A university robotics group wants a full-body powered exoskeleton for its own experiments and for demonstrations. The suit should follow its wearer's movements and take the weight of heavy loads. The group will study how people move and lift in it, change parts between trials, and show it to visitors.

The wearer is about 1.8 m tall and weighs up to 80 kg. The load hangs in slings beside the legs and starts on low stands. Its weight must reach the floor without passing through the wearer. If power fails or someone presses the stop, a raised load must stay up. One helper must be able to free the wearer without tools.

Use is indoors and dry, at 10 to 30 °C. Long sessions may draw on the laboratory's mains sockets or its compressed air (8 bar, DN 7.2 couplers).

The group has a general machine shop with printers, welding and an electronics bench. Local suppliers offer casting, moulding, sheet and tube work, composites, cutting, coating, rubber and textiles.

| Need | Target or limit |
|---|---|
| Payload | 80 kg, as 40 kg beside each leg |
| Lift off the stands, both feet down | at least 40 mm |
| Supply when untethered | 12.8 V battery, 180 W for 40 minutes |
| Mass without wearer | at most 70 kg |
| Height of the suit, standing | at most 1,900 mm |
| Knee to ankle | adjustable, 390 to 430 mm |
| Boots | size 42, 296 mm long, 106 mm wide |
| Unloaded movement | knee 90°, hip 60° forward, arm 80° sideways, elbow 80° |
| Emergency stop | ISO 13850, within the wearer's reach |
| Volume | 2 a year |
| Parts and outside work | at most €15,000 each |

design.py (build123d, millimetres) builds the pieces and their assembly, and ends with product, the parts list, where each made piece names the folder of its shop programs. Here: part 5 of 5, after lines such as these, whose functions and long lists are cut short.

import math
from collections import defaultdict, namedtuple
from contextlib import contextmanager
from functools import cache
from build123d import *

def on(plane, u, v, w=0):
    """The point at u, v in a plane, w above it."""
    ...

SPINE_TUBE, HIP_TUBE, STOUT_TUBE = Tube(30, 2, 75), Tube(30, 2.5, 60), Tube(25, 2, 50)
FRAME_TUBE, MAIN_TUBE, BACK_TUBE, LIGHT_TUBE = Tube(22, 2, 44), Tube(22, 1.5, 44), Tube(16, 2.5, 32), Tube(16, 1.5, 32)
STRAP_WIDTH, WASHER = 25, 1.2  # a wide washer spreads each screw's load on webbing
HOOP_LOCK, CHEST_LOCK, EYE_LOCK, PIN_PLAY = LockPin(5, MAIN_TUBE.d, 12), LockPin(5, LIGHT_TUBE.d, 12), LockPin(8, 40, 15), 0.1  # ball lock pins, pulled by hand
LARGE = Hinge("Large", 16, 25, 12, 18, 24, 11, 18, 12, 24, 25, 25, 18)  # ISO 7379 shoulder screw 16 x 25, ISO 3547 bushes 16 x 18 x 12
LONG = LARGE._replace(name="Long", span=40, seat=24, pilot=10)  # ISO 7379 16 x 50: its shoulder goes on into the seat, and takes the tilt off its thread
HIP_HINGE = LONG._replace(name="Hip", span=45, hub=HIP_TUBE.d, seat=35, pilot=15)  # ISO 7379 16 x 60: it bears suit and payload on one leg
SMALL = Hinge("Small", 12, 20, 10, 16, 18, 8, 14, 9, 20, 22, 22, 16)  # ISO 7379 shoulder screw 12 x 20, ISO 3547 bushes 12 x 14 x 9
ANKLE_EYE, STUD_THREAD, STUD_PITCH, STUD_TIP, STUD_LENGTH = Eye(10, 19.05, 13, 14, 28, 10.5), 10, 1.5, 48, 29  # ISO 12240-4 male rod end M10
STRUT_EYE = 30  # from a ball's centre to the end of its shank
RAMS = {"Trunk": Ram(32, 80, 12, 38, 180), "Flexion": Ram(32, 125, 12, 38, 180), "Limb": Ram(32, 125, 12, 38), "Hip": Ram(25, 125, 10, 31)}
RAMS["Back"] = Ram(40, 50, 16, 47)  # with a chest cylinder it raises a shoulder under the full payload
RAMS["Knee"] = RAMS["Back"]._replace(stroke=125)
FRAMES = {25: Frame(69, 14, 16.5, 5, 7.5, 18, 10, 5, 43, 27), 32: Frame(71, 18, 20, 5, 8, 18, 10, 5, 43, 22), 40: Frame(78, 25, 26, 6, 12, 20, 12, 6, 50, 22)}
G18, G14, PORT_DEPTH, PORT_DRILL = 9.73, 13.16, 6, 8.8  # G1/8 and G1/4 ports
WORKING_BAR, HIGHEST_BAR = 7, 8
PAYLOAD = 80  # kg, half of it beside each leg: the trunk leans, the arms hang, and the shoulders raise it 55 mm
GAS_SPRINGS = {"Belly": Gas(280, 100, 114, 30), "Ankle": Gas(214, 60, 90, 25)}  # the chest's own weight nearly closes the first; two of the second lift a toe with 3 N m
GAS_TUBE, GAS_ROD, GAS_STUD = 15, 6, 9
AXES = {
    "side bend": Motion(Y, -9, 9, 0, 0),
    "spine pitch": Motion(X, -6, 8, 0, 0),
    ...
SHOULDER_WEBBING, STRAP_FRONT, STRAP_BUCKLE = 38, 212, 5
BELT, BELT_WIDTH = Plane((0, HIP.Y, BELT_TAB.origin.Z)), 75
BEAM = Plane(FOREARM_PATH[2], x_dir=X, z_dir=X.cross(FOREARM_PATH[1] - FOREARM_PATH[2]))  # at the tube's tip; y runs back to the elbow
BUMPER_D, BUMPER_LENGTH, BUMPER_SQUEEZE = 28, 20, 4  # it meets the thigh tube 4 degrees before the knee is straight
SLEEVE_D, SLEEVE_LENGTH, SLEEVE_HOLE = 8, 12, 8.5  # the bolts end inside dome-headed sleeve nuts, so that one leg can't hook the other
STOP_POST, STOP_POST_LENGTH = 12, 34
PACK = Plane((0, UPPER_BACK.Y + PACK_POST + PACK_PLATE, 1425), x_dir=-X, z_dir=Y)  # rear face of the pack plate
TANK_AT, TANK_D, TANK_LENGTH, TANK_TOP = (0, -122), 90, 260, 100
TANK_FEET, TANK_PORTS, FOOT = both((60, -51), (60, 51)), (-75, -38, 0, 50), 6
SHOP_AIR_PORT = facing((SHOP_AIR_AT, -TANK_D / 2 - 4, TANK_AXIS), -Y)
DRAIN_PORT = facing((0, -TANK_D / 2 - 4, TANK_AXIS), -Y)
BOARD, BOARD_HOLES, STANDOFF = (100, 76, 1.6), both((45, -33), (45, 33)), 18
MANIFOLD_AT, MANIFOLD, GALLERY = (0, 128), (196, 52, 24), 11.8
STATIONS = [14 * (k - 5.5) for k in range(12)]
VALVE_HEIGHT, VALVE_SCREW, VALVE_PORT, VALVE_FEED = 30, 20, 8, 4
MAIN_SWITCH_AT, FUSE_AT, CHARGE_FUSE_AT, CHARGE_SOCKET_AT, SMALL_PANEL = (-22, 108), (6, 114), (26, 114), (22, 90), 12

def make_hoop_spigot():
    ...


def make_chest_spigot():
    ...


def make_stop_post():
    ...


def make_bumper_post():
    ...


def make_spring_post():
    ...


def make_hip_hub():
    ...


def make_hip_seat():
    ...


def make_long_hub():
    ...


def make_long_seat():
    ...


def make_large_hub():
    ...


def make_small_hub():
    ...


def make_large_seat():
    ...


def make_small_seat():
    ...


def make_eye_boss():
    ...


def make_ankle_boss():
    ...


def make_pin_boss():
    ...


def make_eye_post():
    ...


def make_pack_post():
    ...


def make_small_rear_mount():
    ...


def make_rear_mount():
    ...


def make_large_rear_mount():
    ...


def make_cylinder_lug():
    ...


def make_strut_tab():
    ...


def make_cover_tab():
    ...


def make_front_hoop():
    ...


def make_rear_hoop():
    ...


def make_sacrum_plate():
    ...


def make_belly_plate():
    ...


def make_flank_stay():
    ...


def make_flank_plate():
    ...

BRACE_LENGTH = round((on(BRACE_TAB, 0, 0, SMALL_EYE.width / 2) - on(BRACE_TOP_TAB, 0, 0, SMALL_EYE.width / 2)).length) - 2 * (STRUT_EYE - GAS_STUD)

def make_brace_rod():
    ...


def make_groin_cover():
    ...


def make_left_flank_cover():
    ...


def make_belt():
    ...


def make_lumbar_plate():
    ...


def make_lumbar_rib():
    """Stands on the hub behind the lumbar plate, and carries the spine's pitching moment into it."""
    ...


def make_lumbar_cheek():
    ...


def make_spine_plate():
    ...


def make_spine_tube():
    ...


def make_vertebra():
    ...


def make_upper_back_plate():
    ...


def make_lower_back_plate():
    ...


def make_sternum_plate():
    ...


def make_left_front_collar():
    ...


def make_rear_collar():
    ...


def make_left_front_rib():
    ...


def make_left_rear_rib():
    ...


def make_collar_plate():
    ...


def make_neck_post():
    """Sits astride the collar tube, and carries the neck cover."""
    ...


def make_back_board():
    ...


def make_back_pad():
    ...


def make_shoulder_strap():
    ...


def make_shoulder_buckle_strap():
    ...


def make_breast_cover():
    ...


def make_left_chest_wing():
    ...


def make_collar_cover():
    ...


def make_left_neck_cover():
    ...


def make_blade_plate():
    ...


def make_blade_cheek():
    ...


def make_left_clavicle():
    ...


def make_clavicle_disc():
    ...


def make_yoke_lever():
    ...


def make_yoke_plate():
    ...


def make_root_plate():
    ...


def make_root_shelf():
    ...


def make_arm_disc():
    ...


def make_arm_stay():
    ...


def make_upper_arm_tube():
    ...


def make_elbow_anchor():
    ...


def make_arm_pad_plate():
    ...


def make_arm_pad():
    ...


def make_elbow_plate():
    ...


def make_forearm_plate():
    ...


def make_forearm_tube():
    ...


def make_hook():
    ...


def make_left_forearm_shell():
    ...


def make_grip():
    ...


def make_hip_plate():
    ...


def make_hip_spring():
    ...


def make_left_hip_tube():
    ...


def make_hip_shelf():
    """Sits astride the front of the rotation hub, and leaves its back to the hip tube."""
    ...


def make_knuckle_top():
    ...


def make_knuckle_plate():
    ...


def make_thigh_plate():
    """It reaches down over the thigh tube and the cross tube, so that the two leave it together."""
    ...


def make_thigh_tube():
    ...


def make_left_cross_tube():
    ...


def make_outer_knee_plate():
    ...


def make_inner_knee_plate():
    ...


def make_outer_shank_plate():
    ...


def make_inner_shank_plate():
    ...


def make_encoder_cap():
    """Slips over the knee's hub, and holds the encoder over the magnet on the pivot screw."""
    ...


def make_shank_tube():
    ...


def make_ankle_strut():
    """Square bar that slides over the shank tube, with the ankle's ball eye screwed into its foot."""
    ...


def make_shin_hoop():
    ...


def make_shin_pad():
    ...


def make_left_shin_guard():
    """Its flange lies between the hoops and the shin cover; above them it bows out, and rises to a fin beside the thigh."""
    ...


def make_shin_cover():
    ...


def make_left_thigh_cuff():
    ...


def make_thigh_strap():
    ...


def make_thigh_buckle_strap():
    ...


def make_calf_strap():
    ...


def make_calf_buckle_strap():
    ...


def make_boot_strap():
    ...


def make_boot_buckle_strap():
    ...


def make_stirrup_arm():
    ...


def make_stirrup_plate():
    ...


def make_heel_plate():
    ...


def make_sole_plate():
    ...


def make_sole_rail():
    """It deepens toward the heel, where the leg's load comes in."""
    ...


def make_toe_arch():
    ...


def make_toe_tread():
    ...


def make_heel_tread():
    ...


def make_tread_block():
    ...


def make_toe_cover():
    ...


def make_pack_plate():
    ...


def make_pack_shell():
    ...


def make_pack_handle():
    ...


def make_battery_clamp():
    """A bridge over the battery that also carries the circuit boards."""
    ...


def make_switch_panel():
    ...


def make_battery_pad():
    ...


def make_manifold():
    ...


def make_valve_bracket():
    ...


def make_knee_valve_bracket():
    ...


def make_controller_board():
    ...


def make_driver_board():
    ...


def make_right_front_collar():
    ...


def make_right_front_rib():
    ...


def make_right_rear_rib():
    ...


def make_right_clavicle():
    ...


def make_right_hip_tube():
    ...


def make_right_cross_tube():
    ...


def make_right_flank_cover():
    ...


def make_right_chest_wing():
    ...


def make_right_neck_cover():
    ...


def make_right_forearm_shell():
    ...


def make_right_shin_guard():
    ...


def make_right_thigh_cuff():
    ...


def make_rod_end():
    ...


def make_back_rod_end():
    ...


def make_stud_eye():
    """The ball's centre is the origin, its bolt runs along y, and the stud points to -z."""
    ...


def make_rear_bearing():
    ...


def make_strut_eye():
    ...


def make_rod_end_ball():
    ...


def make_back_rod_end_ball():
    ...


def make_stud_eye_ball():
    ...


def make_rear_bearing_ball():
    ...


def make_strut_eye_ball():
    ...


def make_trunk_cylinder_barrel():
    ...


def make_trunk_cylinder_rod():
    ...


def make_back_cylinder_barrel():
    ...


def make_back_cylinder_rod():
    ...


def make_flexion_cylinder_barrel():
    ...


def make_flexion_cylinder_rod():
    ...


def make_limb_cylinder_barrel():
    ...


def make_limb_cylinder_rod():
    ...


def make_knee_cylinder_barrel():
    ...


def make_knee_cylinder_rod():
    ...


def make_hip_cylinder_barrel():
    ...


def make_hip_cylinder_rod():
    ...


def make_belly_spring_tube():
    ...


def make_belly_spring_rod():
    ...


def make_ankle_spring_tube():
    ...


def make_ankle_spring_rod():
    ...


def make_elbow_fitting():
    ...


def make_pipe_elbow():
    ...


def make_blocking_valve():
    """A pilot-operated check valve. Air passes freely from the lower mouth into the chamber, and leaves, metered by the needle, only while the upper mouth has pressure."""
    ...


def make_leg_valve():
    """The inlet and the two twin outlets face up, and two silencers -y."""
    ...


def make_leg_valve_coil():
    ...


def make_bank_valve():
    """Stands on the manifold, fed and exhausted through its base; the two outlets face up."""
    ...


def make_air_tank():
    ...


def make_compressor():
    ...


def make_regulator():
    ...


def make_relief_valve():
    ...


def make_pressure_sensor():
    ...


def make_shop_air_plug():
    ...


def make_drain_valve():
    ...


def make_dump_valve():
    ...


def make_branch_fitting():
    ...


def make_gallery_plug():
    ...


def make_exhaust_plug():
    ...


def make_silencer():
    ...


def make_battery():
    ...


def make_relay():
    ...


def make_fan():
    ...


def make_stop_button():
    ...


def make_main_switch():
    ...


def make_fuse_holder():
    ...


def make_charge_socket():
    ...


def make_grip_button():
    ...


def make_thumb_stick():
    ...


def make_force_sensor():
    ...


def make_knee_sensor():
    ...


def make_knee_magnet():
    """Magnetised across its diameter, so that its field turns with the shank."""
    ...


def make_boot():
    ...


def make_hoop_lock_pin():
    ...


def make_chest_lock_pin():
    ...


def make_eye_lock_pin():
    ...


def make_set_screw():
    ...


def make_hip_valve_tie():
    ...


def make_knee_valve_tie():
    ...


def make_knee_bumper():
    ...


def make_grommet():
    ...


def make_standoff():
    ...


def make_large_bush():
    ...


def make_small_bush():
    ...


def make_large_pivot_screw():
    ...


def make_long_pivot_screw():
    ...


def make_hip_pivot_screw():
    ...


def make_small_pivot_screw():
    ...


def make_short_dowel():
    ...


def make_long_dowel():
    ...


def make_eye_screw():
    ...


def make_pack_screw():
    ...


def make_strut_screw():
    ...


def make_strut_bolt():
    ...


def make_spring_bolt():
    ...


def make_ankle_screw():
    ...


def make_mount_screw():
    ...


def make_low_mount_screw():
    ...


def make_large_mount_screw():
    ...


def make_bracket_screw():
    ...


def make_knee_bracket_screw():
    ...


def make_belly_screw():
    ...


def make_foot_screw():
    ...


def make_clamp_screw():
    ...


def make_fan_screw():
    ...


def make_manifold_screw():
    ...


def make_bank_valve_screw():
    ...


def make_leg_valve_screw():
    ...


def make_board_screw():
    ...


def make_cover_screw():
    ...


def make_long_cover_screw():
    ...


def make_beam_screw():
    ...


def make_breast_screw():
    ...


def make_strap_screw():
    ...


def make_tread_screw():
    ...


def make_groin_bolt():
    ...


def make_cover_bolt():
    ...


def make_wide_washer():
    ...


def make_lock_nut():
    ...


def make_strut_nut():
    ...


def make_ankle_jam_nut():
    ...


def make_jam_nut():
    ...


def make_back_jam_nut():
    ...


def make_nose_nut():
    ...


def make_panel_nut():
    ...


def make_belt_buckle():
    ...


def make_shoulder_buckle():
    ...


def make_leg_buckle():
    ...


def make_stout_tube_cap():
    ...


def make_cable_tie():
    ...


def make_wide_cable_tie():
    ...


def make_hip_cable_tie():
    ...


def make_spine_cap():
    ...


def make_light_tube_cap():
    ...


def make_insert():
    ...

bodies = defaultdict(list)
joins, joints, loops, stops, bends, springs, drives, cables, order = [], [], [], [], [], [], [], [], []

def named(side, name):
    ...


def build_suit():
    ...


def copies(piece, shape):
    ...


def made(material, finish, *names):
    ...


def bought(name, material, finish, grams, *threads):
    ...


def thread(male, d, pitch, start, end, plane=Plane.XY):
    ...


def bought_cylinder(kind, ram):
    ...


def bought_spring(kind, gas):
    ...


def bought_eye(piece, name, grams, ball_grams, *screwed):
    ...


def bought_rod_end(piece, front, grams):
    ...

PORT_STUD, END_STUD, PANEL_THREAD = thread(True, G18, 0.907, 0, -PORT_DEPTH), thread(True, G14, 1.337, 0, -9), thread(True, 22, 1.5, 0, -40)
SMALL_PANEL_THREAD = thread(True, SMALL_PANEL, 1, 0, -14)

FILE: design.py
TANK_MOUTHS = [*(Plane((x, 0, TANK_TOP)) for x in TANK_PORTS), SHOP_AIR_PORT, DRAIN_PORT]
LEG_VALVE_NAME = "pneumatic solenoid valve 2 x 3/2, both normally closed, 12 V 1 W coils, 6 mm push-in inlet and twin outlets, with silencers"
PIECES = {
    **made("structural steel S355", "black paint", "Hip hub", "Hip seat", "Ankle boss", "Spring post", "Bumper post"),
    **made("structural steel S355", "black paint", "Long hub", "Large hub", "Small hub", "Long seat", "Large seat", "Small seat", "Hoop spigot", "Chest spigot"),
    **made("structural steel S355", "black paint", "Eye boss", "Pin boss", "Eye post", "Pack post", "Stop post", "Cylinder lug", "Strut tab", "Cover tab"),
    **made("structural steel S355", "black paint", "Front hoop", "Rear hoop", "Sacrum plate", "Belly plate", "Flank stay", "Flank plate", "Lumbar plate", "Lumbar rib", "Lumbar cheek"),
    **made("structural steel S355", "black paint", "Spine plate", "Spine tube", "Vertebra", "Upper back plate", "Lower back plate", "Sternum plate", "Front rib", "Rear rib"),
    **made("structural steel S355", "black paint", "Front collar", "Rear collar", "Collar plate", "Neck post", "Back board", "Blade plate", "Blade cheek", "Clavicle", "Clavicle disc"),
    **made("structural steel S355", "black paint", "Yoke lever", "Yoke plate", "Root plate", "Root shelf", "Arm disc", "Arm stay", "Upper arm tube", "Elbow anchor"),
    **made("structural steel S355", "black paint", "Arm pad plate", "Elbow plate", "Forearm plate", "Forearm tube", "Hook", "Hip plate", "Hip tube", "Hip shelf"),
    **made("structural steel S355", "black paint", "Knuckle top", "Knuckle plate", "Thigh plate", "Thigh tube", "Cross tube", "Outer knee plate", "Inner knee plate"),
    **made("structural steel S355", "black paint", "Outer shank plate", "Inner shank plate", "Shank tube", "Stirrup arm", "Stirrup plate", "Heel plate"),
    **made("structural steel S355", "black paint", "Sole plate", "Sole rail", "Toe arch"),
    **made("spring steel", "blackened steel", "Hip spring"),
    **made("structural steel S355", "black paint", "Shin hoop"),
    **made("aluminium 6061-T6", "aluminium", "Ankle strut", "Manifold", "Small rear mount", "Rear mount", "Large rear mount"),
    **made("aluminium 6061-T6", "black paint", "Pack plate"),
    **made("aluminium 5052-H32", "aluminium", "Battery clamp", "Switch panel", "Valve bracket", "Knee valve bracket"),
    **made("PA12", "#35b4e8 paint", "Breast cover"),
    **made("PA12", "#5a3fbe paint", "Chest wing"),
    **made("PA12", "#2f24a8 paint", "Groin cover"),
    **made("PA12", "#c3cc22 paint", "Flank cover"),
    **made("PA12", "#149ede paint", "Shin cover"),
    **made("PA12", "#aab2bc paint", "Collar cover"),
    **made("PA12", "#7d868e paint", "Neck cover", "Arm pad", "Forearm shell", "Thigh cuff", "Shin guard", "Toe cover"),
    **made("PA12", "#33363a paint", "Grip", "Encoder cap"),
    **made("PA12", "#1c1d22 paint", "Pack shell"),
    **made("rubber NR", "black rubber", "Toe tread", "Heel tread", "Tread block"),
    **made("fabric", "black fabric", "Belt", "Shoulder strap", "Thigh strap", "Calf strap", "Boot strap", "Pack handle"),
    **made("fabric", "black fabric", "Shoulder buckle strap", "Thigh buckle strap", "Calf buckle strap", "Boot buckle strap"),
    **made("foam", "black foam", "Back pad", "Shin pad", "Battery pad"),
    **made("FR4", "green plastic", "Controller board", "Driver board"),
    **{piece: entry for kind, ram in RAMS.items() for piece, entry in bought_cylinder(kind, ram).items()},
    **{piece: entry for kind, gas in GAS_SPRINGS.items() for piece, entry in bought_spring(kind, gas).items()},
    **bought_rod_end("Rod end", FRAMES[32], 48),
    **bought_rod_end("Back rod end", FRAMES[40], 66),
    **bought_eye("Stud eye", "rod end M10, male, right-hand, bore 10, 14 kN", 37.1, 16.9, thread(True, STUD_THREAD, STUD_PITCH, -STUD_TIP, STUD_LENGTH - STUD_TIP)),
    **bought_eye("Rear bearing", "spherical plain bearing GE 12 C, 12 x 22, with misalignment bushes for an 8 mm bolt, tilts 30 degrees", 8, 16),
    **bought_eye("Strut eye", "female rod end M6, wide ball, bore 6, tilts 28 degrees", 16, 8, thread(False, GAS_ROD, 1, STRUT_EYE, STRUT_EYE - 12)),
    "Brace rod": {"bought": f"ROD M6x{BRACE_LENGTH}", "finish": "zinc steel"},
    "Elbow fitting": bought("push-in elbow G1/8, 6 mm tube, with meter-out flow control and throttled push-button release of the cylinder's air, 10 bar", "brass", "nickel", 20, PORT_STUD),
    "Blocking valve": bought("pilot-operated check valve G1/8, free flow into the cylinder, with meter-out flow control and manual release, 6 mm tube and pilot, 10 bar", "brass", "nickel", 40, PORT_STUD),
    "Pipe elbow": bought("compression elbow G1/8 for 6 mm copper pipe, 60 bar, 250 C", "brass", "brass", 24, PORT_STUD),
    "Leg valve": bought(LEG_VALVE_NAME, "aluminium", "black paint", 85),
    "Leg valve coil": bought(LEG_VALVE_NAME, "pa6 over copper", "black plastic", 45),
    "Bank valve": bought("pneumatic solenoid valve 5/3, closed middle, 12 V 1 W coils, manual override, ports 1, 3 and 5 in its base with gasket, 6 mm push-in outlets", "aluminium", "light grey plastic", 75),
    "Dump valve": bought("pneumatic solenoid valve 3/2, G1/4, 12 V 3 W, vents at rest, non-locking manual override", "aluminium", "black plastic", 110, END_STUD),
    "Branch fitting": bought("push-in double branch G1/8, 6 mm tube, 10 bar", "brass", "nickel", 30, PORT_STUD),
    "Gallery plug": bought("screw plug G1/4 with sealing ring", "brass", "nickel", 14, END_STUD),
    "Exhaust plug": bought("taper screw plug R1/8, DIN 906, with sealant", "brass", "brass", 4, thread(True, G18, 0.907, 0, -PORT_DEPTH - 2)),
    "Silencer": bought("flat pneumatic silencer G1/8, sintered", "brass", "brass", 7, PORT_STUD),
    "Knee bumper": bought(f"polyurethane buffer sleeve {BUMPER_D} x {STOP_POST} x {BUMPER_LENGTH}, 90 Shore A", "rubber", "black rubber", 12),
    "Grommet": bought("rubber grommet for a 46 x 42 opening", "rubber", "black rubber", 4),
    **{piece: bought(f"ribbed end plug for {tube.d} x {tube.wall} tube", "TPE", "black plastic", grams) for piece, tube, grams in (("Spine cap", SPINE_TUBE, 5), ("Stout tube cap", STOUT_TUBE, 4), ("Light tube cap", LIGHT_TUBE, 1.5))},
    **{piece: {**bought("cable tie 7.6 x 200", "PA6", "black plastic", 3), "flexible": True} for piece in ("Cable tie", "Wide cable tie", "Hip cable tie")},
    **{piece: {**bought("cable tie 3.6 x 250", "PA6", "white plastic", 1), "flexible": True} for piece in ("Hip valve tie", "Knee valve tie")},
    "Air tank": bought("air tank 1.3 litre, 12 bar, six G1/8 ports", "aluminium", "aluminium", 560, *(thread(False, G18, 0.907, 0, -8, port) for port in TANK_MOUTHS)),
    "Shop air plug": bought("air coupling plug DN 7.2, G1/8, with check valve", "brass", "nickel", 22, PORT_STUD),
    "Drain valve": bought("push-button drain valve G1/8", "brass", "brass", 12, PORT_STUD),
    "Compressor": bought("piston air compressor 12 V 150 W, 10 bar, with check valve, thermal cut-out and 6 mm compression outlet", "aluminium", "aluminium", 1250),
    "Regulator": bought("miniature filter regulator G1/8, 0.5 to 8 bar", "aluminium", "dark grey plastic", 130, PORT_STUD),
    "Relief valve": bought("safety relief valve G1/8, 10 bar", "brass", "brass", 30, PORT_STUD),
    "Pressure sensor": bought("pressure sensor G1/8, 0 to 12 bar, 5 V", "stainless steel", "stainless steel", 50, PORT_STUD),
    "Battery": bought("LiFePO4 battery pack 12.8 V 12 Ah, eight 32700 cells of 6 Ah, four by two in a shrink sleeve, with 20 A protection board and thermistor", "PET", "blue plastic", 1250),
    "Relay": bought("automotive relay 12 V 30 A, with mounting tab", "PA6", "black plastic", 35),
    "Fan": bought("axial fan 60 x 60 x 15, 12 V 1.5 W, with finger guard", "PA6", "black plastic", 45),
    "Stop button": bought("emergency stop button 22 mm, latching, normally closed, 10 A", "PA6", "red plastic", 50, PANEL_THREAD),
    "Main switch": bought("main switch with 20 A thermal circuit breaker, 22 mm panel mount", "PA6", "black plastic", 45, PANEL_THREAD),
    "Fuse holder": bought("panel fuse holder M12 with a 5 x 20 fuse, 2.5 A slow", "PA6", "black plastic", 8, SMALL_PANEL_THREAD),
    "Charge socket": bought("charging socket for a 5.5 x 2.5 plug, M12 neck, 5 A, with dust shutter", "PA6", "black plastic", 5, SMALL_PANEL_THREAD),
    "Grip button": bought("push button 12 mm, momentary, 2 A", "stainless steel", "stainless steel", 8),
    "Thumb stick": bought("miniature thumb joystick 12 mm, two Hall axes, 5 V, self-centring", "PA6", "blue plastic", 7),
    "Force sensor": bought("force-sensing resistor 20 mm, self-adhesive, with pressure puck", "PET", "black plastic", 2),
    "Knee sensor": bought("magnetic angle encoder, 12 bit absolute, 5 V, 20 mm module", "PA6", "black plastic", 3),
    "Knee magnet": bought("neodymium disc magnet 10 x 3, magnetised across its diameter", "neodymium", "nickel", 1.8),
    **{piece: bought(f"quick-release cam buckle with gripping jaws, for {width} mm webbing", "acetal (POM)", "black plastic", grams) for piece, width, grams in (("Belt buckle", BELT_WIDTH, 45), ("Shoulder buckle", SHOULDER_WEBBING, 14), ("Leg buckle", STRAP_WIDTH, 8))},
    "Boot": bought("laced work boot, size 42", "leather", "#18181a paint", 650),
    "Large bush": bought("flanged composite bush 16 x 18 x 12, flange 24", "mild steel strip with sintered bronze and PTFE lining", "tin-plated steel", 6.3),
    "Small bush": bought("flanged composite bush 12 x 14 x 9, flange 20", "mild steel strip with sintered bronze and PTFE lining", "tin-plated steel", 4),
    "Short dowel": bought("hardened dowel pin 8 m6 x 10, ISO 8734", "bearing steel", "steel", 3.9),
    "Long dowel": bought("hardened dowel pin 8 m6 x 16, ISO 8734", "bearing steel", "steel", 6.3),
    "Large pivot screw": bought("shoulder screw 16 x 25, M12, ISO 7379, 12.9, with locking patch", "alloy steel 12.9", "zinc steel", 90, thread(True, LARGE.thread, 1.75, 0, -LARGE.thread_length)),
    "Long pivot screw": bought("shoulder screw 16 x 50, M12, ISO 7379, 12.9, with locking patch", "alloy steel 12.9", "zinc steel", 129, thread(True, LONG.thread, 1.75, 0, -LONG.thread_length)),
    "Hip pivot screw": bought("shoulder screw 16 x 60, M12, ISO 7379, 12.9, with locking patch", "alloy steel 12.9", "zinc steel", 145, thread(True, HIP_HINGE.thread, 1.75, 0, -HIP_HINGE.thread_length)),
    "Small pivot screw": bought("shoulder screw 12 x 20, M10, ISO 7379, 12.9, with locking patch", "alloy steel 12.9", "zinc steel", 41, thread(True, SMALL.thread, 1.5, 0, -SMALL.thread_length)),
    "Standoff": bought("hexagon standoff M3 x 18, male-female", "brass", "brass", 4, thread(True, 3, 0.5, 0, -6), thread(False, 3, 0.5, STANDOFF, STANDOFF - 7)),
    "Insert": {"bought": "INSERT M5x8"},
    "Nose nut": bought("panel nut M22 x 1.5", "zinc steel", "zinc steel", 12, thread(False, 22, 1.5, 0, 6)),
    "Strut nut": bought(f"sleeve nut M6, {SLEEVE_D} x {SLEEVE_LENGTH}, dome head with hexagon socket", "zinc steel", "zinc steel", 5, thread(False, 6, 1, -SLEEVE_LENGTH, 0)),
    "Panel nut": bought("panel nut M12 x 1", "brass", "nickel", 1.5, thread(False, SMALL_PANEL, 1, 0, 2.5)),
    **{piece: bought(f"ball lock pin {pin.d} mm, self-locking, adjustable grip set to {pin.grip}", "stainless steel", "stainless steel", grams) for piece, pin, grams in (("Hoop lock pin", HOOP_LOCK, 14), ("Chest lock pin", CHEST_LOCK, 13), ("Eye lock pin", EYE_LOCK, 33))},
    "Wide washer": bought("washer 5.3 x 15 x 1.2, ISO 7093", "zinc steel", "zinc steel", 1.5),
    # Cap screws are class 12.9. Every screw in tapped metal is set with medium thread locker.
    **{
        piece: {"bought": standard, "finish": "zinc steel"}
        for piece, standard in {
            "Eye screw": "ISO4762 M8x30",
            "Pack screw": "ISO4762 M8x20",
            "Strut screw": "ISO4762 M6x22",
            "Strut bolt": "ISO7380 M6x16",
            "Spring bolt": "ISO7380 M6x35",
            "Ankle screw": "ISO7380 M10x30",
            "Mount screw": "ISO4762 M5x12",
            "Low mount screw": "ISO7380 M5x12",
            "Large mount screw": "ISO4762 M6x16",
            "Bracket screw": "ISO4762 M5x10",
            "Knee bracket screw": "ISO4762 M6x12",
            "Belly screw": "ISO4762 M6x10",
            "Foot screw": "ISO4762 M4x12",
            "Clamp screw": "ISO4762 M4x8",
            "Fan screw": "ISO4762 M4x20",
            "Manifold screw": "ISO4762 M4x30",
            "Bank valve screw": "ISO4762 M3x35",
            "Leg valve screw": "ISO4762 M3x22",
            "Board screw": "ISO4762 M3x6",
            "Cover screw": "ISO7380 M5x12",
            "Long cover screw": "ISO7380 M5x30",
            "Beam screw": "ISO4017 M5x40",
            "Breast screw": "ISO7380 M5x50",
            "Strap screw": "ISO7380 M5x8",
            "Tread screw": "ISO7380 M5x20",
            "Cover bolt": "ISO7380 M5x35",
            "Groin bolt": "ISO7380 M5x40",
            "Set screw": "ISO4026 M5x10",
            "Lock nut": "ISO7040 M5",
            "Ankle jam nut": "ISO4035 M10",
            "Jam nut": "ISO4035 M10x1.25",
            "Back jam nut": "ISO4035 M12x1.25",
        }.items()
    },
}


def pose(seconds, **angles):
    """A step of the show. Each angle counts from upright standing, and is 0 unless given; a pair gives left and right."""
    move = {}
    for joint in AXES:
        angle = angles.get(joint.replace(" ", "_"), 0)
        left, right = angle if isinstance(angle, tuple) else (angle, angle)
        if joint in ("side bend", "spine pitch"):
            move[joint] = angle
        else:
            move[named(1, joint)], move[named(-1, joint)] = left - AXES[joint].left, right - AXES[joint].right
    return {"move": move, "seconds": seconds}


def gallery_flow(torso):
    """Air runs along the manifold from the dump valve to the farthest valve's feed."""
    inlet, feed = (torso.point(on(PACK, x, MANIFOLD_AT[1], z)) for x, z in ((MANIFOLD[0] / 2 - 14, MANIFOLD[2] / 2), (STATIONS[0], MANIFOLD[2] - 2)))
    return {"of": "air", "bar": HIGHEST_BAR, "in": inlet, "out": feed, "bore": VALVE_FEED}


if __name__ == "__main__":
    limbs = build_suit()
    assembly = Compound(children=[
        *copies("Hoop spigot", make_hoop_spigot()),  # Hoop spigot
        *copies("Chest spigot", make_chest_spigot()),  # Chest spigot
        *copies("Stop post", make_stop_post()),  # Stop post
        *copies("Long hub", make_long_hub()),  # Long hub
        *copies("Long seat", make_long_seat()),  # Long seat
        *copies("Large hub", make_large_hub()),  # Large hub
        *copies("Small hub", make_small_hub()),  # Small hub
        *copies("Large seat", make_large_seat()),  # Large seat
        *copies("Small seat", make_small_seat()),  # Small seat
        *copies("Eye boss", make_eye_boss()),  # Eye boss
        *copies("Pin boss", make_pin_boss()),  # Pin boss
        *copies("Eye post", make_eye_post()),  # Eye post
        *copies("Pack post", make_pack_post()),  # Pack post
        *copies("Cylinder lug", make_cylinder_lug()),  # Cylinder lug
        *copies("Strut tab", make_strut_tab()),  # Strut tab
        *copies("Cover tab", make_cover_tab()),  # Cover tab
        *copies("Front hoop", make_front_hoop()),  # Front hoop
        *copies("Rear hoop", make_rear_hoop()),  # Rear hoop
        *copies("Sacrum plate", make_sacrum_plate()),  # Sacrum plate
        *copies("Belly plate", make_belly_plate()),  # Belly plate
        *copies("Flank stay", make_flank_stay()),  # Flank stay
        *copies("Flank plate", make_flank_plate()),  # Flank plate
        *copies("Brace rod", make_brace_rod()),  # Brace rod
        *copies("Groin cover", make_groin_cover()),  # Groin cover
        *copies("Left flank cover", make_left_flank_cover()),  # Left flank cover
        *copies("Belt", make_belt()),  # Belt
        *copies("Lumbar plate", make_lumbar_plate()),  # Lumbar plate
        *copies("Lumbar rib", make_lumbar_rib()),  # Lumbar rib
        *copies("Lumbar cheek", make_lumbar_cheek()),  # Lumbar cheek
        *copies("Spine plate", make_spine_plate()),  # Spine plate
        *copies("Spine tube", make_spine_tube()),  # Spine tube
        *copies("Vertebra", make_vertebra()),  # Vertebra
        *copies("Upper back plate", make_upper_back_plate()),  # Upper back plate
        *copies("Lower back plate", make_lower_back_plate()),  # Lower back plate
        *copies("Sternum plate", make_sternum_plate()),  # Sternum plate
        *copies("Left front collar", make_left_front_collar()),  # Left front collar
        *copies("Rear collar", make_rear_collar()),  # Rear collar
        *copies("Left front rib", make_left_front_rib()),  # Left front rib
        *copies("Left rear rib", make_left_rear_rib()),  # Left rear rib
        *copies("Collar plate", make_collar_plate()),  # Collar plate
        *copies("Neck post", make_neck_post()),  # Neck post
        *copies("Back board", make_back_board()),  # Back board
        *copies("Back pad", make_back_pad()),  # Back pad
        *copies("Shoulder strap", make_shoulder_strap()),  # Shoulder strap
        *copies("Breast cover", make_breast_cover()),  # Breast cover
        *copies("Left chest wing", make_left_chest_wing()),  # Left chest wing
        *copies("Collar cover", make_collar_cover()),  # Collar cover
        *copies("Left neck cover", make_left_neck_cover()),  # Left neck cover
        *copies("Blade plate", make_blade_plate()),  # Blade plate
        *copies("Blade cheek", make_blade_cheek()),  # Blade cheek
        *copies("Left clavicle", make_left_clavicle()),  # Left clavicle
        *copies("Yoke lever", make_yoke_lever()),  # Yoke lever
        *copies("Yoke plate", make_yoke_plate()),  # Yoke plate
        *copies("Root plate", make_root_plate()),  # Root plate
        *copies("Root shelf", make_root_shelf()),  # Root shelf
        *copies("Arm disc", make_arm_disc()),  # Arm disc
        *copies("Arm stay", make_arm_stay()),  # Arm stay
        *copies("Upper arm tube", make_upper_arm_tube()),  # Upper arm tube
        *copies("Elbow anchor", make_elbow_anchor()),  # Elbow anchor
        *copies("Arm pad plate", make_arm_pad_plate()),  # Arm pad plate
        *copies("Arm pad", make_arm_pad()),  # Arm pad
        *copies("Elbow plate", make_elbow_plate()),  # Elbow plate
        *copies("Forearm plate", make_forearm_plate()),  # Forearm plate
        *copies("Forearm tube", make_forearm_tube()),  # Forearm tube
        *copies("Hook", make_hook()),  # Hook
        *copies("Left forearm shell", make_left_forearm_shell()),  # Left forearm shell
        *copies("Grip", make_grip()),  # Grip
        *copies("Hip plate", make_hip_plate()),  # Hip plate
        *copies("Hip spring", make_hip_spring()),  # Hip spring
        *copies("Left hip tube", make_left_hip_tube()),  # Left hip tube
        *copies("Hip shelf", make_hip_shelf()),  # Hip shelf
        *copies("Knuckle top", make_knuckle_top()),  # Knuckle top
        *copies("Knuckle plate", make_knuckle_plate()),  # Knuckle plate
        *copies("Thigh plate", make_thigh_plate()),  # Thigh plate
        *copies("Thigh tube", make_thigh_tube()),  # Thigh tube
        *copies("Left cross tube", make_left_cross_tube()),  # Left cross tube
        *copies("Outer knee plate", make_outer_knee_plate()),  # Outer knee plate
        *copies("Inner knee plate", make_inner_knee_plate()),  # Inner knee plate
        *copies("Outer shank plate", make_outer_shank_plate()),  # Outer shank plate
        *copies("Inner shank plate", make_inner_shank_plate()),  # Inner shank plate
        *copies("Encoder cap", make_encoder_cap()),  # Encoder cap
        *copies("Shank tube", make_shank_tube()),  # Shank tube
        *copies("Ankle strut", make_ankle_strut()),  # Ankle strut
        *copies("Shin hoop", make_shin_hoop()),  # Shin hoop
        *copies("Left shin guard", make_left_shin_guard()),  # Left shin guard
        *copies("Shin cover", make_shin_cover()),  # Shin cover
        *copies("Left thigh cuff", make_left_thigh_cuff()),  # Left thigh cuff
        *copies("Thigh strap", make_thigh_strap()),  # Thigh strap
        *copies("Calf strap", make_calf_strap()),  # Calf strap
        *copies("Boot strap", make_boot_strap()),  # Boot strap
        *copies("Shoulder buckle strap", make_shoulder_buckle_strap()),  # Shoulder buckle strap
        *copies("Thigh buckle strap", make_thigh_buckle_strap()),  # Thigh buckle strap
        *copies("Calf buckle strap", make_calf_buckle_strap()),  # Calf buckle strap
        *copies("Boot buckle strap", make_boot_buckle_strap()),  # Boot buckle strap
        *copies("Shin pad", make_shin_pad()),  # Shin pad
        *copies("Stirrup arm", make_stirrup_arm()),  # Stirrup arm
        *copies("Stirrup plate", make_stirrup_plate()),  # Stirrup plate
        *copies("Heel plate", make_heel_plate()),  # Heel plate
        *copies("Sole plate", make_sole_plate()),  # Sole plate
        *copies("Sole rail", make_sole_rail()),  # Sole rail
        *copies("Toe arch", make_toe_arch()),  # Toe arch
        *copies("Toe tread", make_toe_tread()),  # Toe tread
        *copies("Heel tread", make_heel_tread()),  # Heel tread
        *copies("Tread block", make_tread_block()),  # Tread block
        *copies("Toe cover", make_toe_cover()),  # Toe cover
        *copies("Pack plate", make_pack_plate()),  # Pack plate
        *copies("Pack shell", make_pack_shell()),  # Pack shell
        *copies("Pack handle", make_pack_handle()),  # Pack handle
        *copies("Battery clamp", make_battery_clamp()),  # Battery clamp
        *copies("Switch panel", make_switch_panel()),  # Switch panel

        *copies("Battery pad", make_battery_pad()),  # Battery pad
        *copies("Manifold", make_manifold()),  # Manifold
        *copies("Valve bracket", make_valve_bracket()),  # Valve bracket
        *copies("Knee valve bracket", make_knee_valve_bracket()),  # Knee valve bracket
        *copies("Controller board", make_controller_board()),  # Controller board
        *copies("Driver board", make_driver_board()),  # Driver board
        *copies("Right front collar", make_right_front_collar()),  # Right front collar
        *copies("Right front rib", make_right_front_rib()),  # Right front rib
        *copies("Right rear rib", make_right_rear_rib()),  # Right rear rib
        *copies("Right clavicle", make_right_clavicle()),  # Right clavicle
        *copies("Right hip tube", make_right_hip_tube()),  # Right hip tube
        *copies("Right cross tube", make_right_cross_tube()),  # Right cross tube
        *copies("Right flank cover", make_right_flank_cover()),  # Right flank cover
        *copies("Right chest wing", make_right_chest_wing()),  # Right chest wing
        *copies("Right neck cover", make_right_neck_cover()),  # Right neck cover
        *copies("Right forearm shell", make_right_forearm_shell()),  # Right forearm shell
        *copies("Right shin guard", make_right_shin_guard()),  # Right shin guard
        *copies("Right thigh cuff", make_right_thigh_cuff()),  # Right thigh cuff
        *copies("Rod end", make_rod_end()),  # Rod end
        *copies("Back rod end", make_back_rod_end()),  # Back rod end
        *copies("Back rod end ball", make_back_rod_end_ball()),  # Back rod end ball
        *copies("Stud eye", make_stud_eye()),  # Stud eye
        *copies("Strut eye", make_strut_eye()),  # Strut eye
        *copies("Rod end ball", make_rod_end_ball()),  # Rod end ball
        *copies("Stud eye ball", make_stud_eye_ball()),  # Stud eye ball
        *copies("Strut eye ball", make_strut_eye_ball()),  # Strut eye ball
        *copies("Trunk cylinder barrel", make_trunk_cylinder_barrel()),  # Trunk cylinder barrel
        *copies("Trunk cylinder rod", make_trunk_cylinder_rod()),  # Trunk cylinder rod
        *copies("Back cylinder barrel", make_back_cylinder_barrel()),  # Back cylinder barrel
        *copies("Back cylinder rod", make_back_cylinder_rod()),  # Back cylinder rod
        *copies("Flexion cylinder barrel", make_flexion_cylinder_barrel()),  # Flexion cylinder barrel
        *copies("Flexion cylinder rod", make_flexion_cylinder_rod()),  # Flexion cylinder rod
        *copies("Limb cylinder barrel", make_limb_cylinder_barrel()),  # Limb cylinder barrel
        *copies("Limb cylinder rod", make_limb_cylinder_rod()),  # Limb cylinder rod
        *copies("Knee cylinder barrel", make_knee_cylinder_barrel()),  # Knee cylinder barrel
        *copies("Knee cylinder rod", make_knee_cylinder_rod()),  # Knee cylinder rod
        *copies("Hip cylinder barrel", make_hip_cylinder_barrel()),  # Hip cylinder barrel
        *copies("Hip cylinder rod", make_hip_cylinder_rod()),  # Hip cylinder rod
        *copies("Belly spring tube", make_belly_spring_tube()),  # Belly spring tube
        *copies("Belly spring rod", make_belly_spring_rod()),  # Belly spring rod
        *copies("Ankle spring tube", make_ankle_spring_tube()),  # Ankle spring tube
        *copies("Ankle spring rod", make_ankle_spring_rod()),  # Ankle spring rod
        *copies("Elbow fitting", make_elbow_fitting()),  # Elbow fitting
        *copies("Pipe elbow", make_pipe_elbow()),  # Pipe elbow
        *copies("Leg valve", make_leg_valve()),  # Leg valve
        *copies("Leg valve coil", make_leg_valve_coil()),  # Leg valve coil
        *copies("Bank valve", make_bank_valve()),  # Bank valve
        *copies("Air tank", make_air_tank()),  # Air tank
        *copies("Compressor", make_compressor()),  # Compressor
        *copies("Regulator", make_regulator()),  # Regulator
        *copies("Relief valve", make_relief_valve()),  # Relief valve
        *copies("Pressure sensor", make_pressure_sensor()),  # Pressure sensor
        *copies("Shop air plug", make_shop_air_plug()),  # Shop air plug
        *copies("Drain valve", make_drain_valve()),  # Drain valve
        *copies("Dump valve", make_dump_valve()),  # Dump valve
        *copies("Branch fitting", make_branch_fitting()),  # Branch fitting
        *copies("Gallery plug", make_gallery_plug()),  # Gallery plug
        *copies("Battery", make_battery()),  # Battery
        *copies("Relay", make_relay()),  # Relay
        *copies("Fan", make_fan()),  # Fan
        *copies("Stop button", make_stop_button()),  # Stop button
        *copies("Main switch", make_main_switch()),  # Main switch
        *copies("Fuse holder", make_fuse_holder()),  # Fuse holder
        *copies("Charge socket", make_charge_socket()),  # Charge socket
        *copies("Grip button", make_grip_button()),  # Grip button
        *copies("Thumb stick", make_thumb_stick()),  # Thumb stick
        *copies("Force sensor", make_force_sensor()),  # Force sensor
        *copies("Knee sensor", make_knee_sensor()),  # Knee sensor
        *copies("Knee magnet", make_knee_magnet()),  # Knee magnet
        *copies("Boot", make_boot()),  # Boot
        *copies("Hoop lock pin", make_hoop_lock_pin()),  # Hoop lock pin
        *copies("Chest lock pin", make_chest_lock_pin()),  # Chest lock pin
        *copies("Eye lock pin", make_eye_lock_pin()),  # Eye lock pin
        *copies("Set screw", make_set_screw()),  # Set screw
        *copies("Grommet", make_grommet()),  # Grommet
        *copies("Standoff", make_standoff()),  # Standoff
        *copies("Large bush", make_large_bush()),  # Large bush
        *copies("Small bush", make_small_bush()),  # Small bush
        *copies("Large pivot screw", make_large_pivot_screw()),  # Large pivot screw
        *copies("Long pivot screw", make_long_pivot_screw()),  # Long pivot screw
        *copies("Small pivot screw", make_small_pivot_screw()),  # Small pivot screw
        *copies("Short dowel", make_short_dowel()),  # Short dowel
        *copies("Long dowel", make_long_dowel()),  # Long dowel
        *copies("Eye screw", make_eye_screw()),  # Eye screw
        *copies("Pack screw", make_pack_screw()),  # Pack screw
        *copies("Strut screw", make_strut_screw()),  # Strut screw
        *copies("Strut bolt", make_strut_bolt()),  # Strut bolt
        *copies("Spring bolt", make_spring_bolt()),  # Spring bolt
        *copies("Spring post", make_spring_post()),  # Spring post
        *copies("Belly screw", make_belly_screw()),  # Belly screw
        *copies("Foot screw", make_foot_screw()),  # Foot screw
        *copies("Clamp screw", make_clamp_screw()),  # Clamp screw
        *copies("Fan screw", make_fan_screw()),  # Fan screw
        *copies("Manifold screw", make_manifold_screw()),  # Manifold screw
        *copies("Bank valve screw", make_bank_valve_screw()),  # Bank valve screw
        *copies("Leg valve screw", make_leg_valve_screw()),  # Leg valve screw
        *copies("Board screw", make_board_screw()),  # Board screw
        *copies("Cover screw", make_cover_screw()),  # Cover screw
        *copies("Long cover screw", make_long_cover_screw()),  # Long cover screw
        *copies("Beam screw", make_beam_screw()),  # Beam screw
        *copies("Breast screw", make_breast_screw()),  # Breast screw
        *copies("Strap screw", make_strap_screw()),  # Strap screw
        *copies("Tread screw", make_tread_screw()),  # Tread screw
        *copies("Cover bolt", make_cover_bolt()),  # Cover bolt
        *copies("Wide washer", make_wide_washer()),  # Wide washer
        *copies("Lock nut", make_lock_nut()),  # Lock nut
        *copies("Strut nut", make_strut_nut()),  # Strut nut
        *copies("Jam nut", make_jam_nut()),  # Jam nut
        *copies("Back jam nut", make_back_jam_nut()),  # Back jam nut
        *copies("Nose nut", make_nose_nut()),  # Nose nut
        *copies("Panel nut", make_panel_nut()),  # Panel nut
        *copies("Belt buckle", make_belt_buckle()),  # Belt buckle
        *copies("Shoulder buckle", make_shoulder_buckle()),  # Shoulder buckle
        *copies("Leg buckle", make_leg_buckle()),  # Leg buckle
        *copies("Stout tube cap", make_stout_tube_cap()),  # Stout tube cap
        *copies("Cable tie", make_cable_tie()),  # Cable tie
        *copies("Wide cable tie", make_wide_cable_tie()),  # Wide cable tie
        *copies("Hip valve tie", make_hip_valve_tie()),  # Hip valve tie
        *copies("Knee valve tie", make_knee_valve_tie()),  # Knee valve tie
        *copies("Spine cap", make_spine_cap()),  # Spine cap
        *copies("Light tube cap", make_light_tube_cap()),  # Light tube cap
        *copies("Insert", make_insert()),  # Insert
        *copies("Groin bolt", make_groin_bolt()),  # Groin bolt
        *copies("Hip hub", make_hip_hub()),  # Hip hub
        *copies("Hip seat", make_hip_seat()),  # Hip seat
        *copies("Ankle boss", make_ankle_boss()),  # Ankle boss
        *copies("Bumper post", make_bumper_post()),  # Bumper post
        *copies("Small rear mount", make_small_rear_mount()),  # Small rear mount
        *copies("Rear mount", make_rear_mount()),  # Rear mount
        *copies("Large rear mount", make_large_rear_mount()),  # Large rear mount
        *copies("Rear bearing", make_rear_bearing()),  # Rear bearing
        *copies("Rear bearing ball", make_rear_bearing_ball()),  # Rear bearing ball
        *copies("Blocking valve", make_blocking_valve()),  # Blocking valve
        *copies("Exhaust plug", make_exhaust_plug()),  # Exhaust plug
        *copies("Silencer", make_silencer()),  # Silencer
        *copies("Knee bumper", make_knee_bumper()),  # Knee bumper
        *copies("Hip pivot screw", make_hip_pivot_screw()),  # Hip pivot screw
        *copies("Ankle screw", make_ankle_screw()),  # Ankle screw
        *copies("Mount screw", make_mount_screw()),  # Mount screw
        *copies("Low mount screw", make_low_mount_screw()),  # Low mount screw
        *copies("Large mount screw", make_large_mount_screw()),  # Large mount screw
        *copies("Bracket screw", make_bracket_screw()),  # Bracket screw
        *copies("Knee bracket screw", make_knee_bracket_screw()),  # Knee bracket screw
        *copies("Ankle jam nut", make_ankle_jam_nut()),  # Ankle jam nut
        *copies("Hip cable tie", make_hip_cable_tie()),  # Hip cable tie
        *copies("Clavicle disc", make_clavicle_disc()),  # Clavicle disc
    ])

    product = {
        "name": "Full-body pneumatic lifting exoskeleton",
        "yearly": 2,
        "pieces": PIECES,
        "bodies": bodies,
        "joins": joins,
        "joints": joints,  # the wearer holds and turns the hinges that have no drive; each knee's two pivots are one hinge
        "stops": stops,
        "loops": loops,
        "bends": bends,
        "springs": springs,
        # The full payload is two loads, one beside each leg. It is lifted on both feet, with the trunk leant onto its 8 degree stop and the arms hanging 5 degrees out.
        #   Needed and given at 7 bar, in N m: a shoulder 147 and 164 (125 and 150 at the top), its abduction 31 and 36, both hips 29 and 39, both knees 29 and 90. The elbows lie on their stops.
        # In a squat to 66 degrees the empty suit asks 121 N m of the knees, and they give 135. The payload is not raised from a squat, and the wearer's own legs walk.
        # An elbow has 14 N m straight and 56 level, where it is rated, and so curls 9 kg from straight. An arm holds 1.5 kg at full reach.
        # A step with the payload is not rated, but the frame bears it: 225 MPa in the two tubes of a thigh, and 260 MPa in the hip tube.
        "drives": drives,  # a torque changes with its lever, and "by" names one cylinder where two share a joint
        "tools": [{"on": f"Hook-{k + 1}", "at": links["forearm"].point(on(BEAM, 0, -25, 8)), "payload_kg": PAYLOAD / 2} for k, links in enumerate(limbs)],
        "carries": [{"on": ["Hook-1", "Hook-2"], "newtons": round(9.81 * PAYLOAD)}],
        "balances": True,  # its wearer balances it
        # Rails. BAT: 12.8 V, 20 A from the battery through the main switch and its breaker, to the relay. The charge socket, for a 2 A charger, has its own 2.5 A fuse.
        #   V12: BAT behind the 2.5 A panel fuse and the controller's 2 A fuse. V5: 5 V, 50 mA from the Arduino Nano, and from an L78L05 on V12 on each driver board, for logic and sensors.
        #   RUN: V12 through the stop button and the left grip's hold-to-run button, 1.6 A, for the dump valve and sixteen coils at most. Without it the manifold is vented, and every cylinder keeps its air and holds.
        # Compressor, 12 A, on at 8.5 bar and off at 9.5: relay contact, POWER wires. Relay coil, 0.15 A, with the fan, 0.12 A, and dump valve, 0.25 A: two MOSFETs on the controller.
        # Sixteen valves, two 80 mA coils each: a MOSFET for each coil on that side's driver board, a three-core lead to each valve. A pulse adds air to one chamber and meters it out of the other.
        #   At rest a bank valve's closed middle, or a leg cylinder's two blocking valves, shut both chambers: holding takes no air, and each move starts against trapped air. Short pulses fill both at switch-on.
        #   Both coils of a leg valve join its chambers through the supply, and the leg swings. That is allowed only while the other heel is loaded and the shoulders are down.
        #   Each valve can be released by hand. A bank valve needs air to shift, so without power the dump valve's override is held down meanwhile.
        #   Each upper-body cylinder can also be emptied by the push buttons on its own fittings, with the pack's shell on.
        #   A step takes 0.2 litres, a shrug or a curl 2 to 5, of the compressor's 12 a minute; for steady work a shop line goes on the plug under the pack.
        # Knee encoders, and cuff, shin, heel and back sensors (hips, knees, stance, waist): leads to the driver board, and on by its bus cable. To the controller: forearm and arm sensors (elbow),
        #   each grip's thumb stick (shoulder flexion and abduction) and button (left: run; right: raise or lower the shoulders), tank pressure sensor, stop button and fan.
        "cables": cables,
        "order": order,
        "show": [
            pose(0.6, hip_flexion=(30, -5), knee=(60, 5), ankle_pitch=(5, 10), shoulder_abduction=14, shoulder_rotation=15, elbow=30),
            pose(0.5, hip_flexion=(22, -21), knee=(7, 5), ankle_pitch=(-15, 19), hip_rotation=(5, -3), shoulder_abduction=14, shoulder_flexion=(-8, 18), shoulder_rotation=15, elbow=35),
            pose(0.6, spine_pitch=8, shoulder_abduction=14, elbow=5),
            pose(0.4, spine_pitch=8, shoulder_abduction=5, elbow=5),
            pose(0.9, spine_pitch=8, shoulder_abduction=-11, elbow=5, shoulder_lift=12),
            pose(0.7, spine_pitch=8, shoulder_abduction=5, elbow=5),
            pose(0.3, spine_pitch=8, shoulder_abduction=14, elbow=5),
            pose(0.9, hip_flexion=40, knee=66, ankle_pitch=26, hip_abduction=6, ankle_roll=6, hip_rotation=6, spine_pitch=7, shoulder_flexion=35, shoulder_abduction=16, elbow=20),
            pose(1.1, hip_flexion=3, knee=6, ankle_pitch=3, spine_pitch=-3, shoulder_abduction=10, elbow=85, shoulder_lift=4),
            pose(1, side_bend=5, shoulder_flexion=5, shoulder_abduction=80, elbow=15, shoulder_lift=4),
            pose(1, **{joint.replace(" ", "_"): (motion.left, motion.right) if motion.left or motion.right else 0 for joint, motion in AXES.items()}),
        ],
        "spec": {"grams": 52000, "volts": 12.8, "watts": 180, "run_hours": 0.67, "flows": [gallery_flow(limbs[0]["torso"])]},
    }
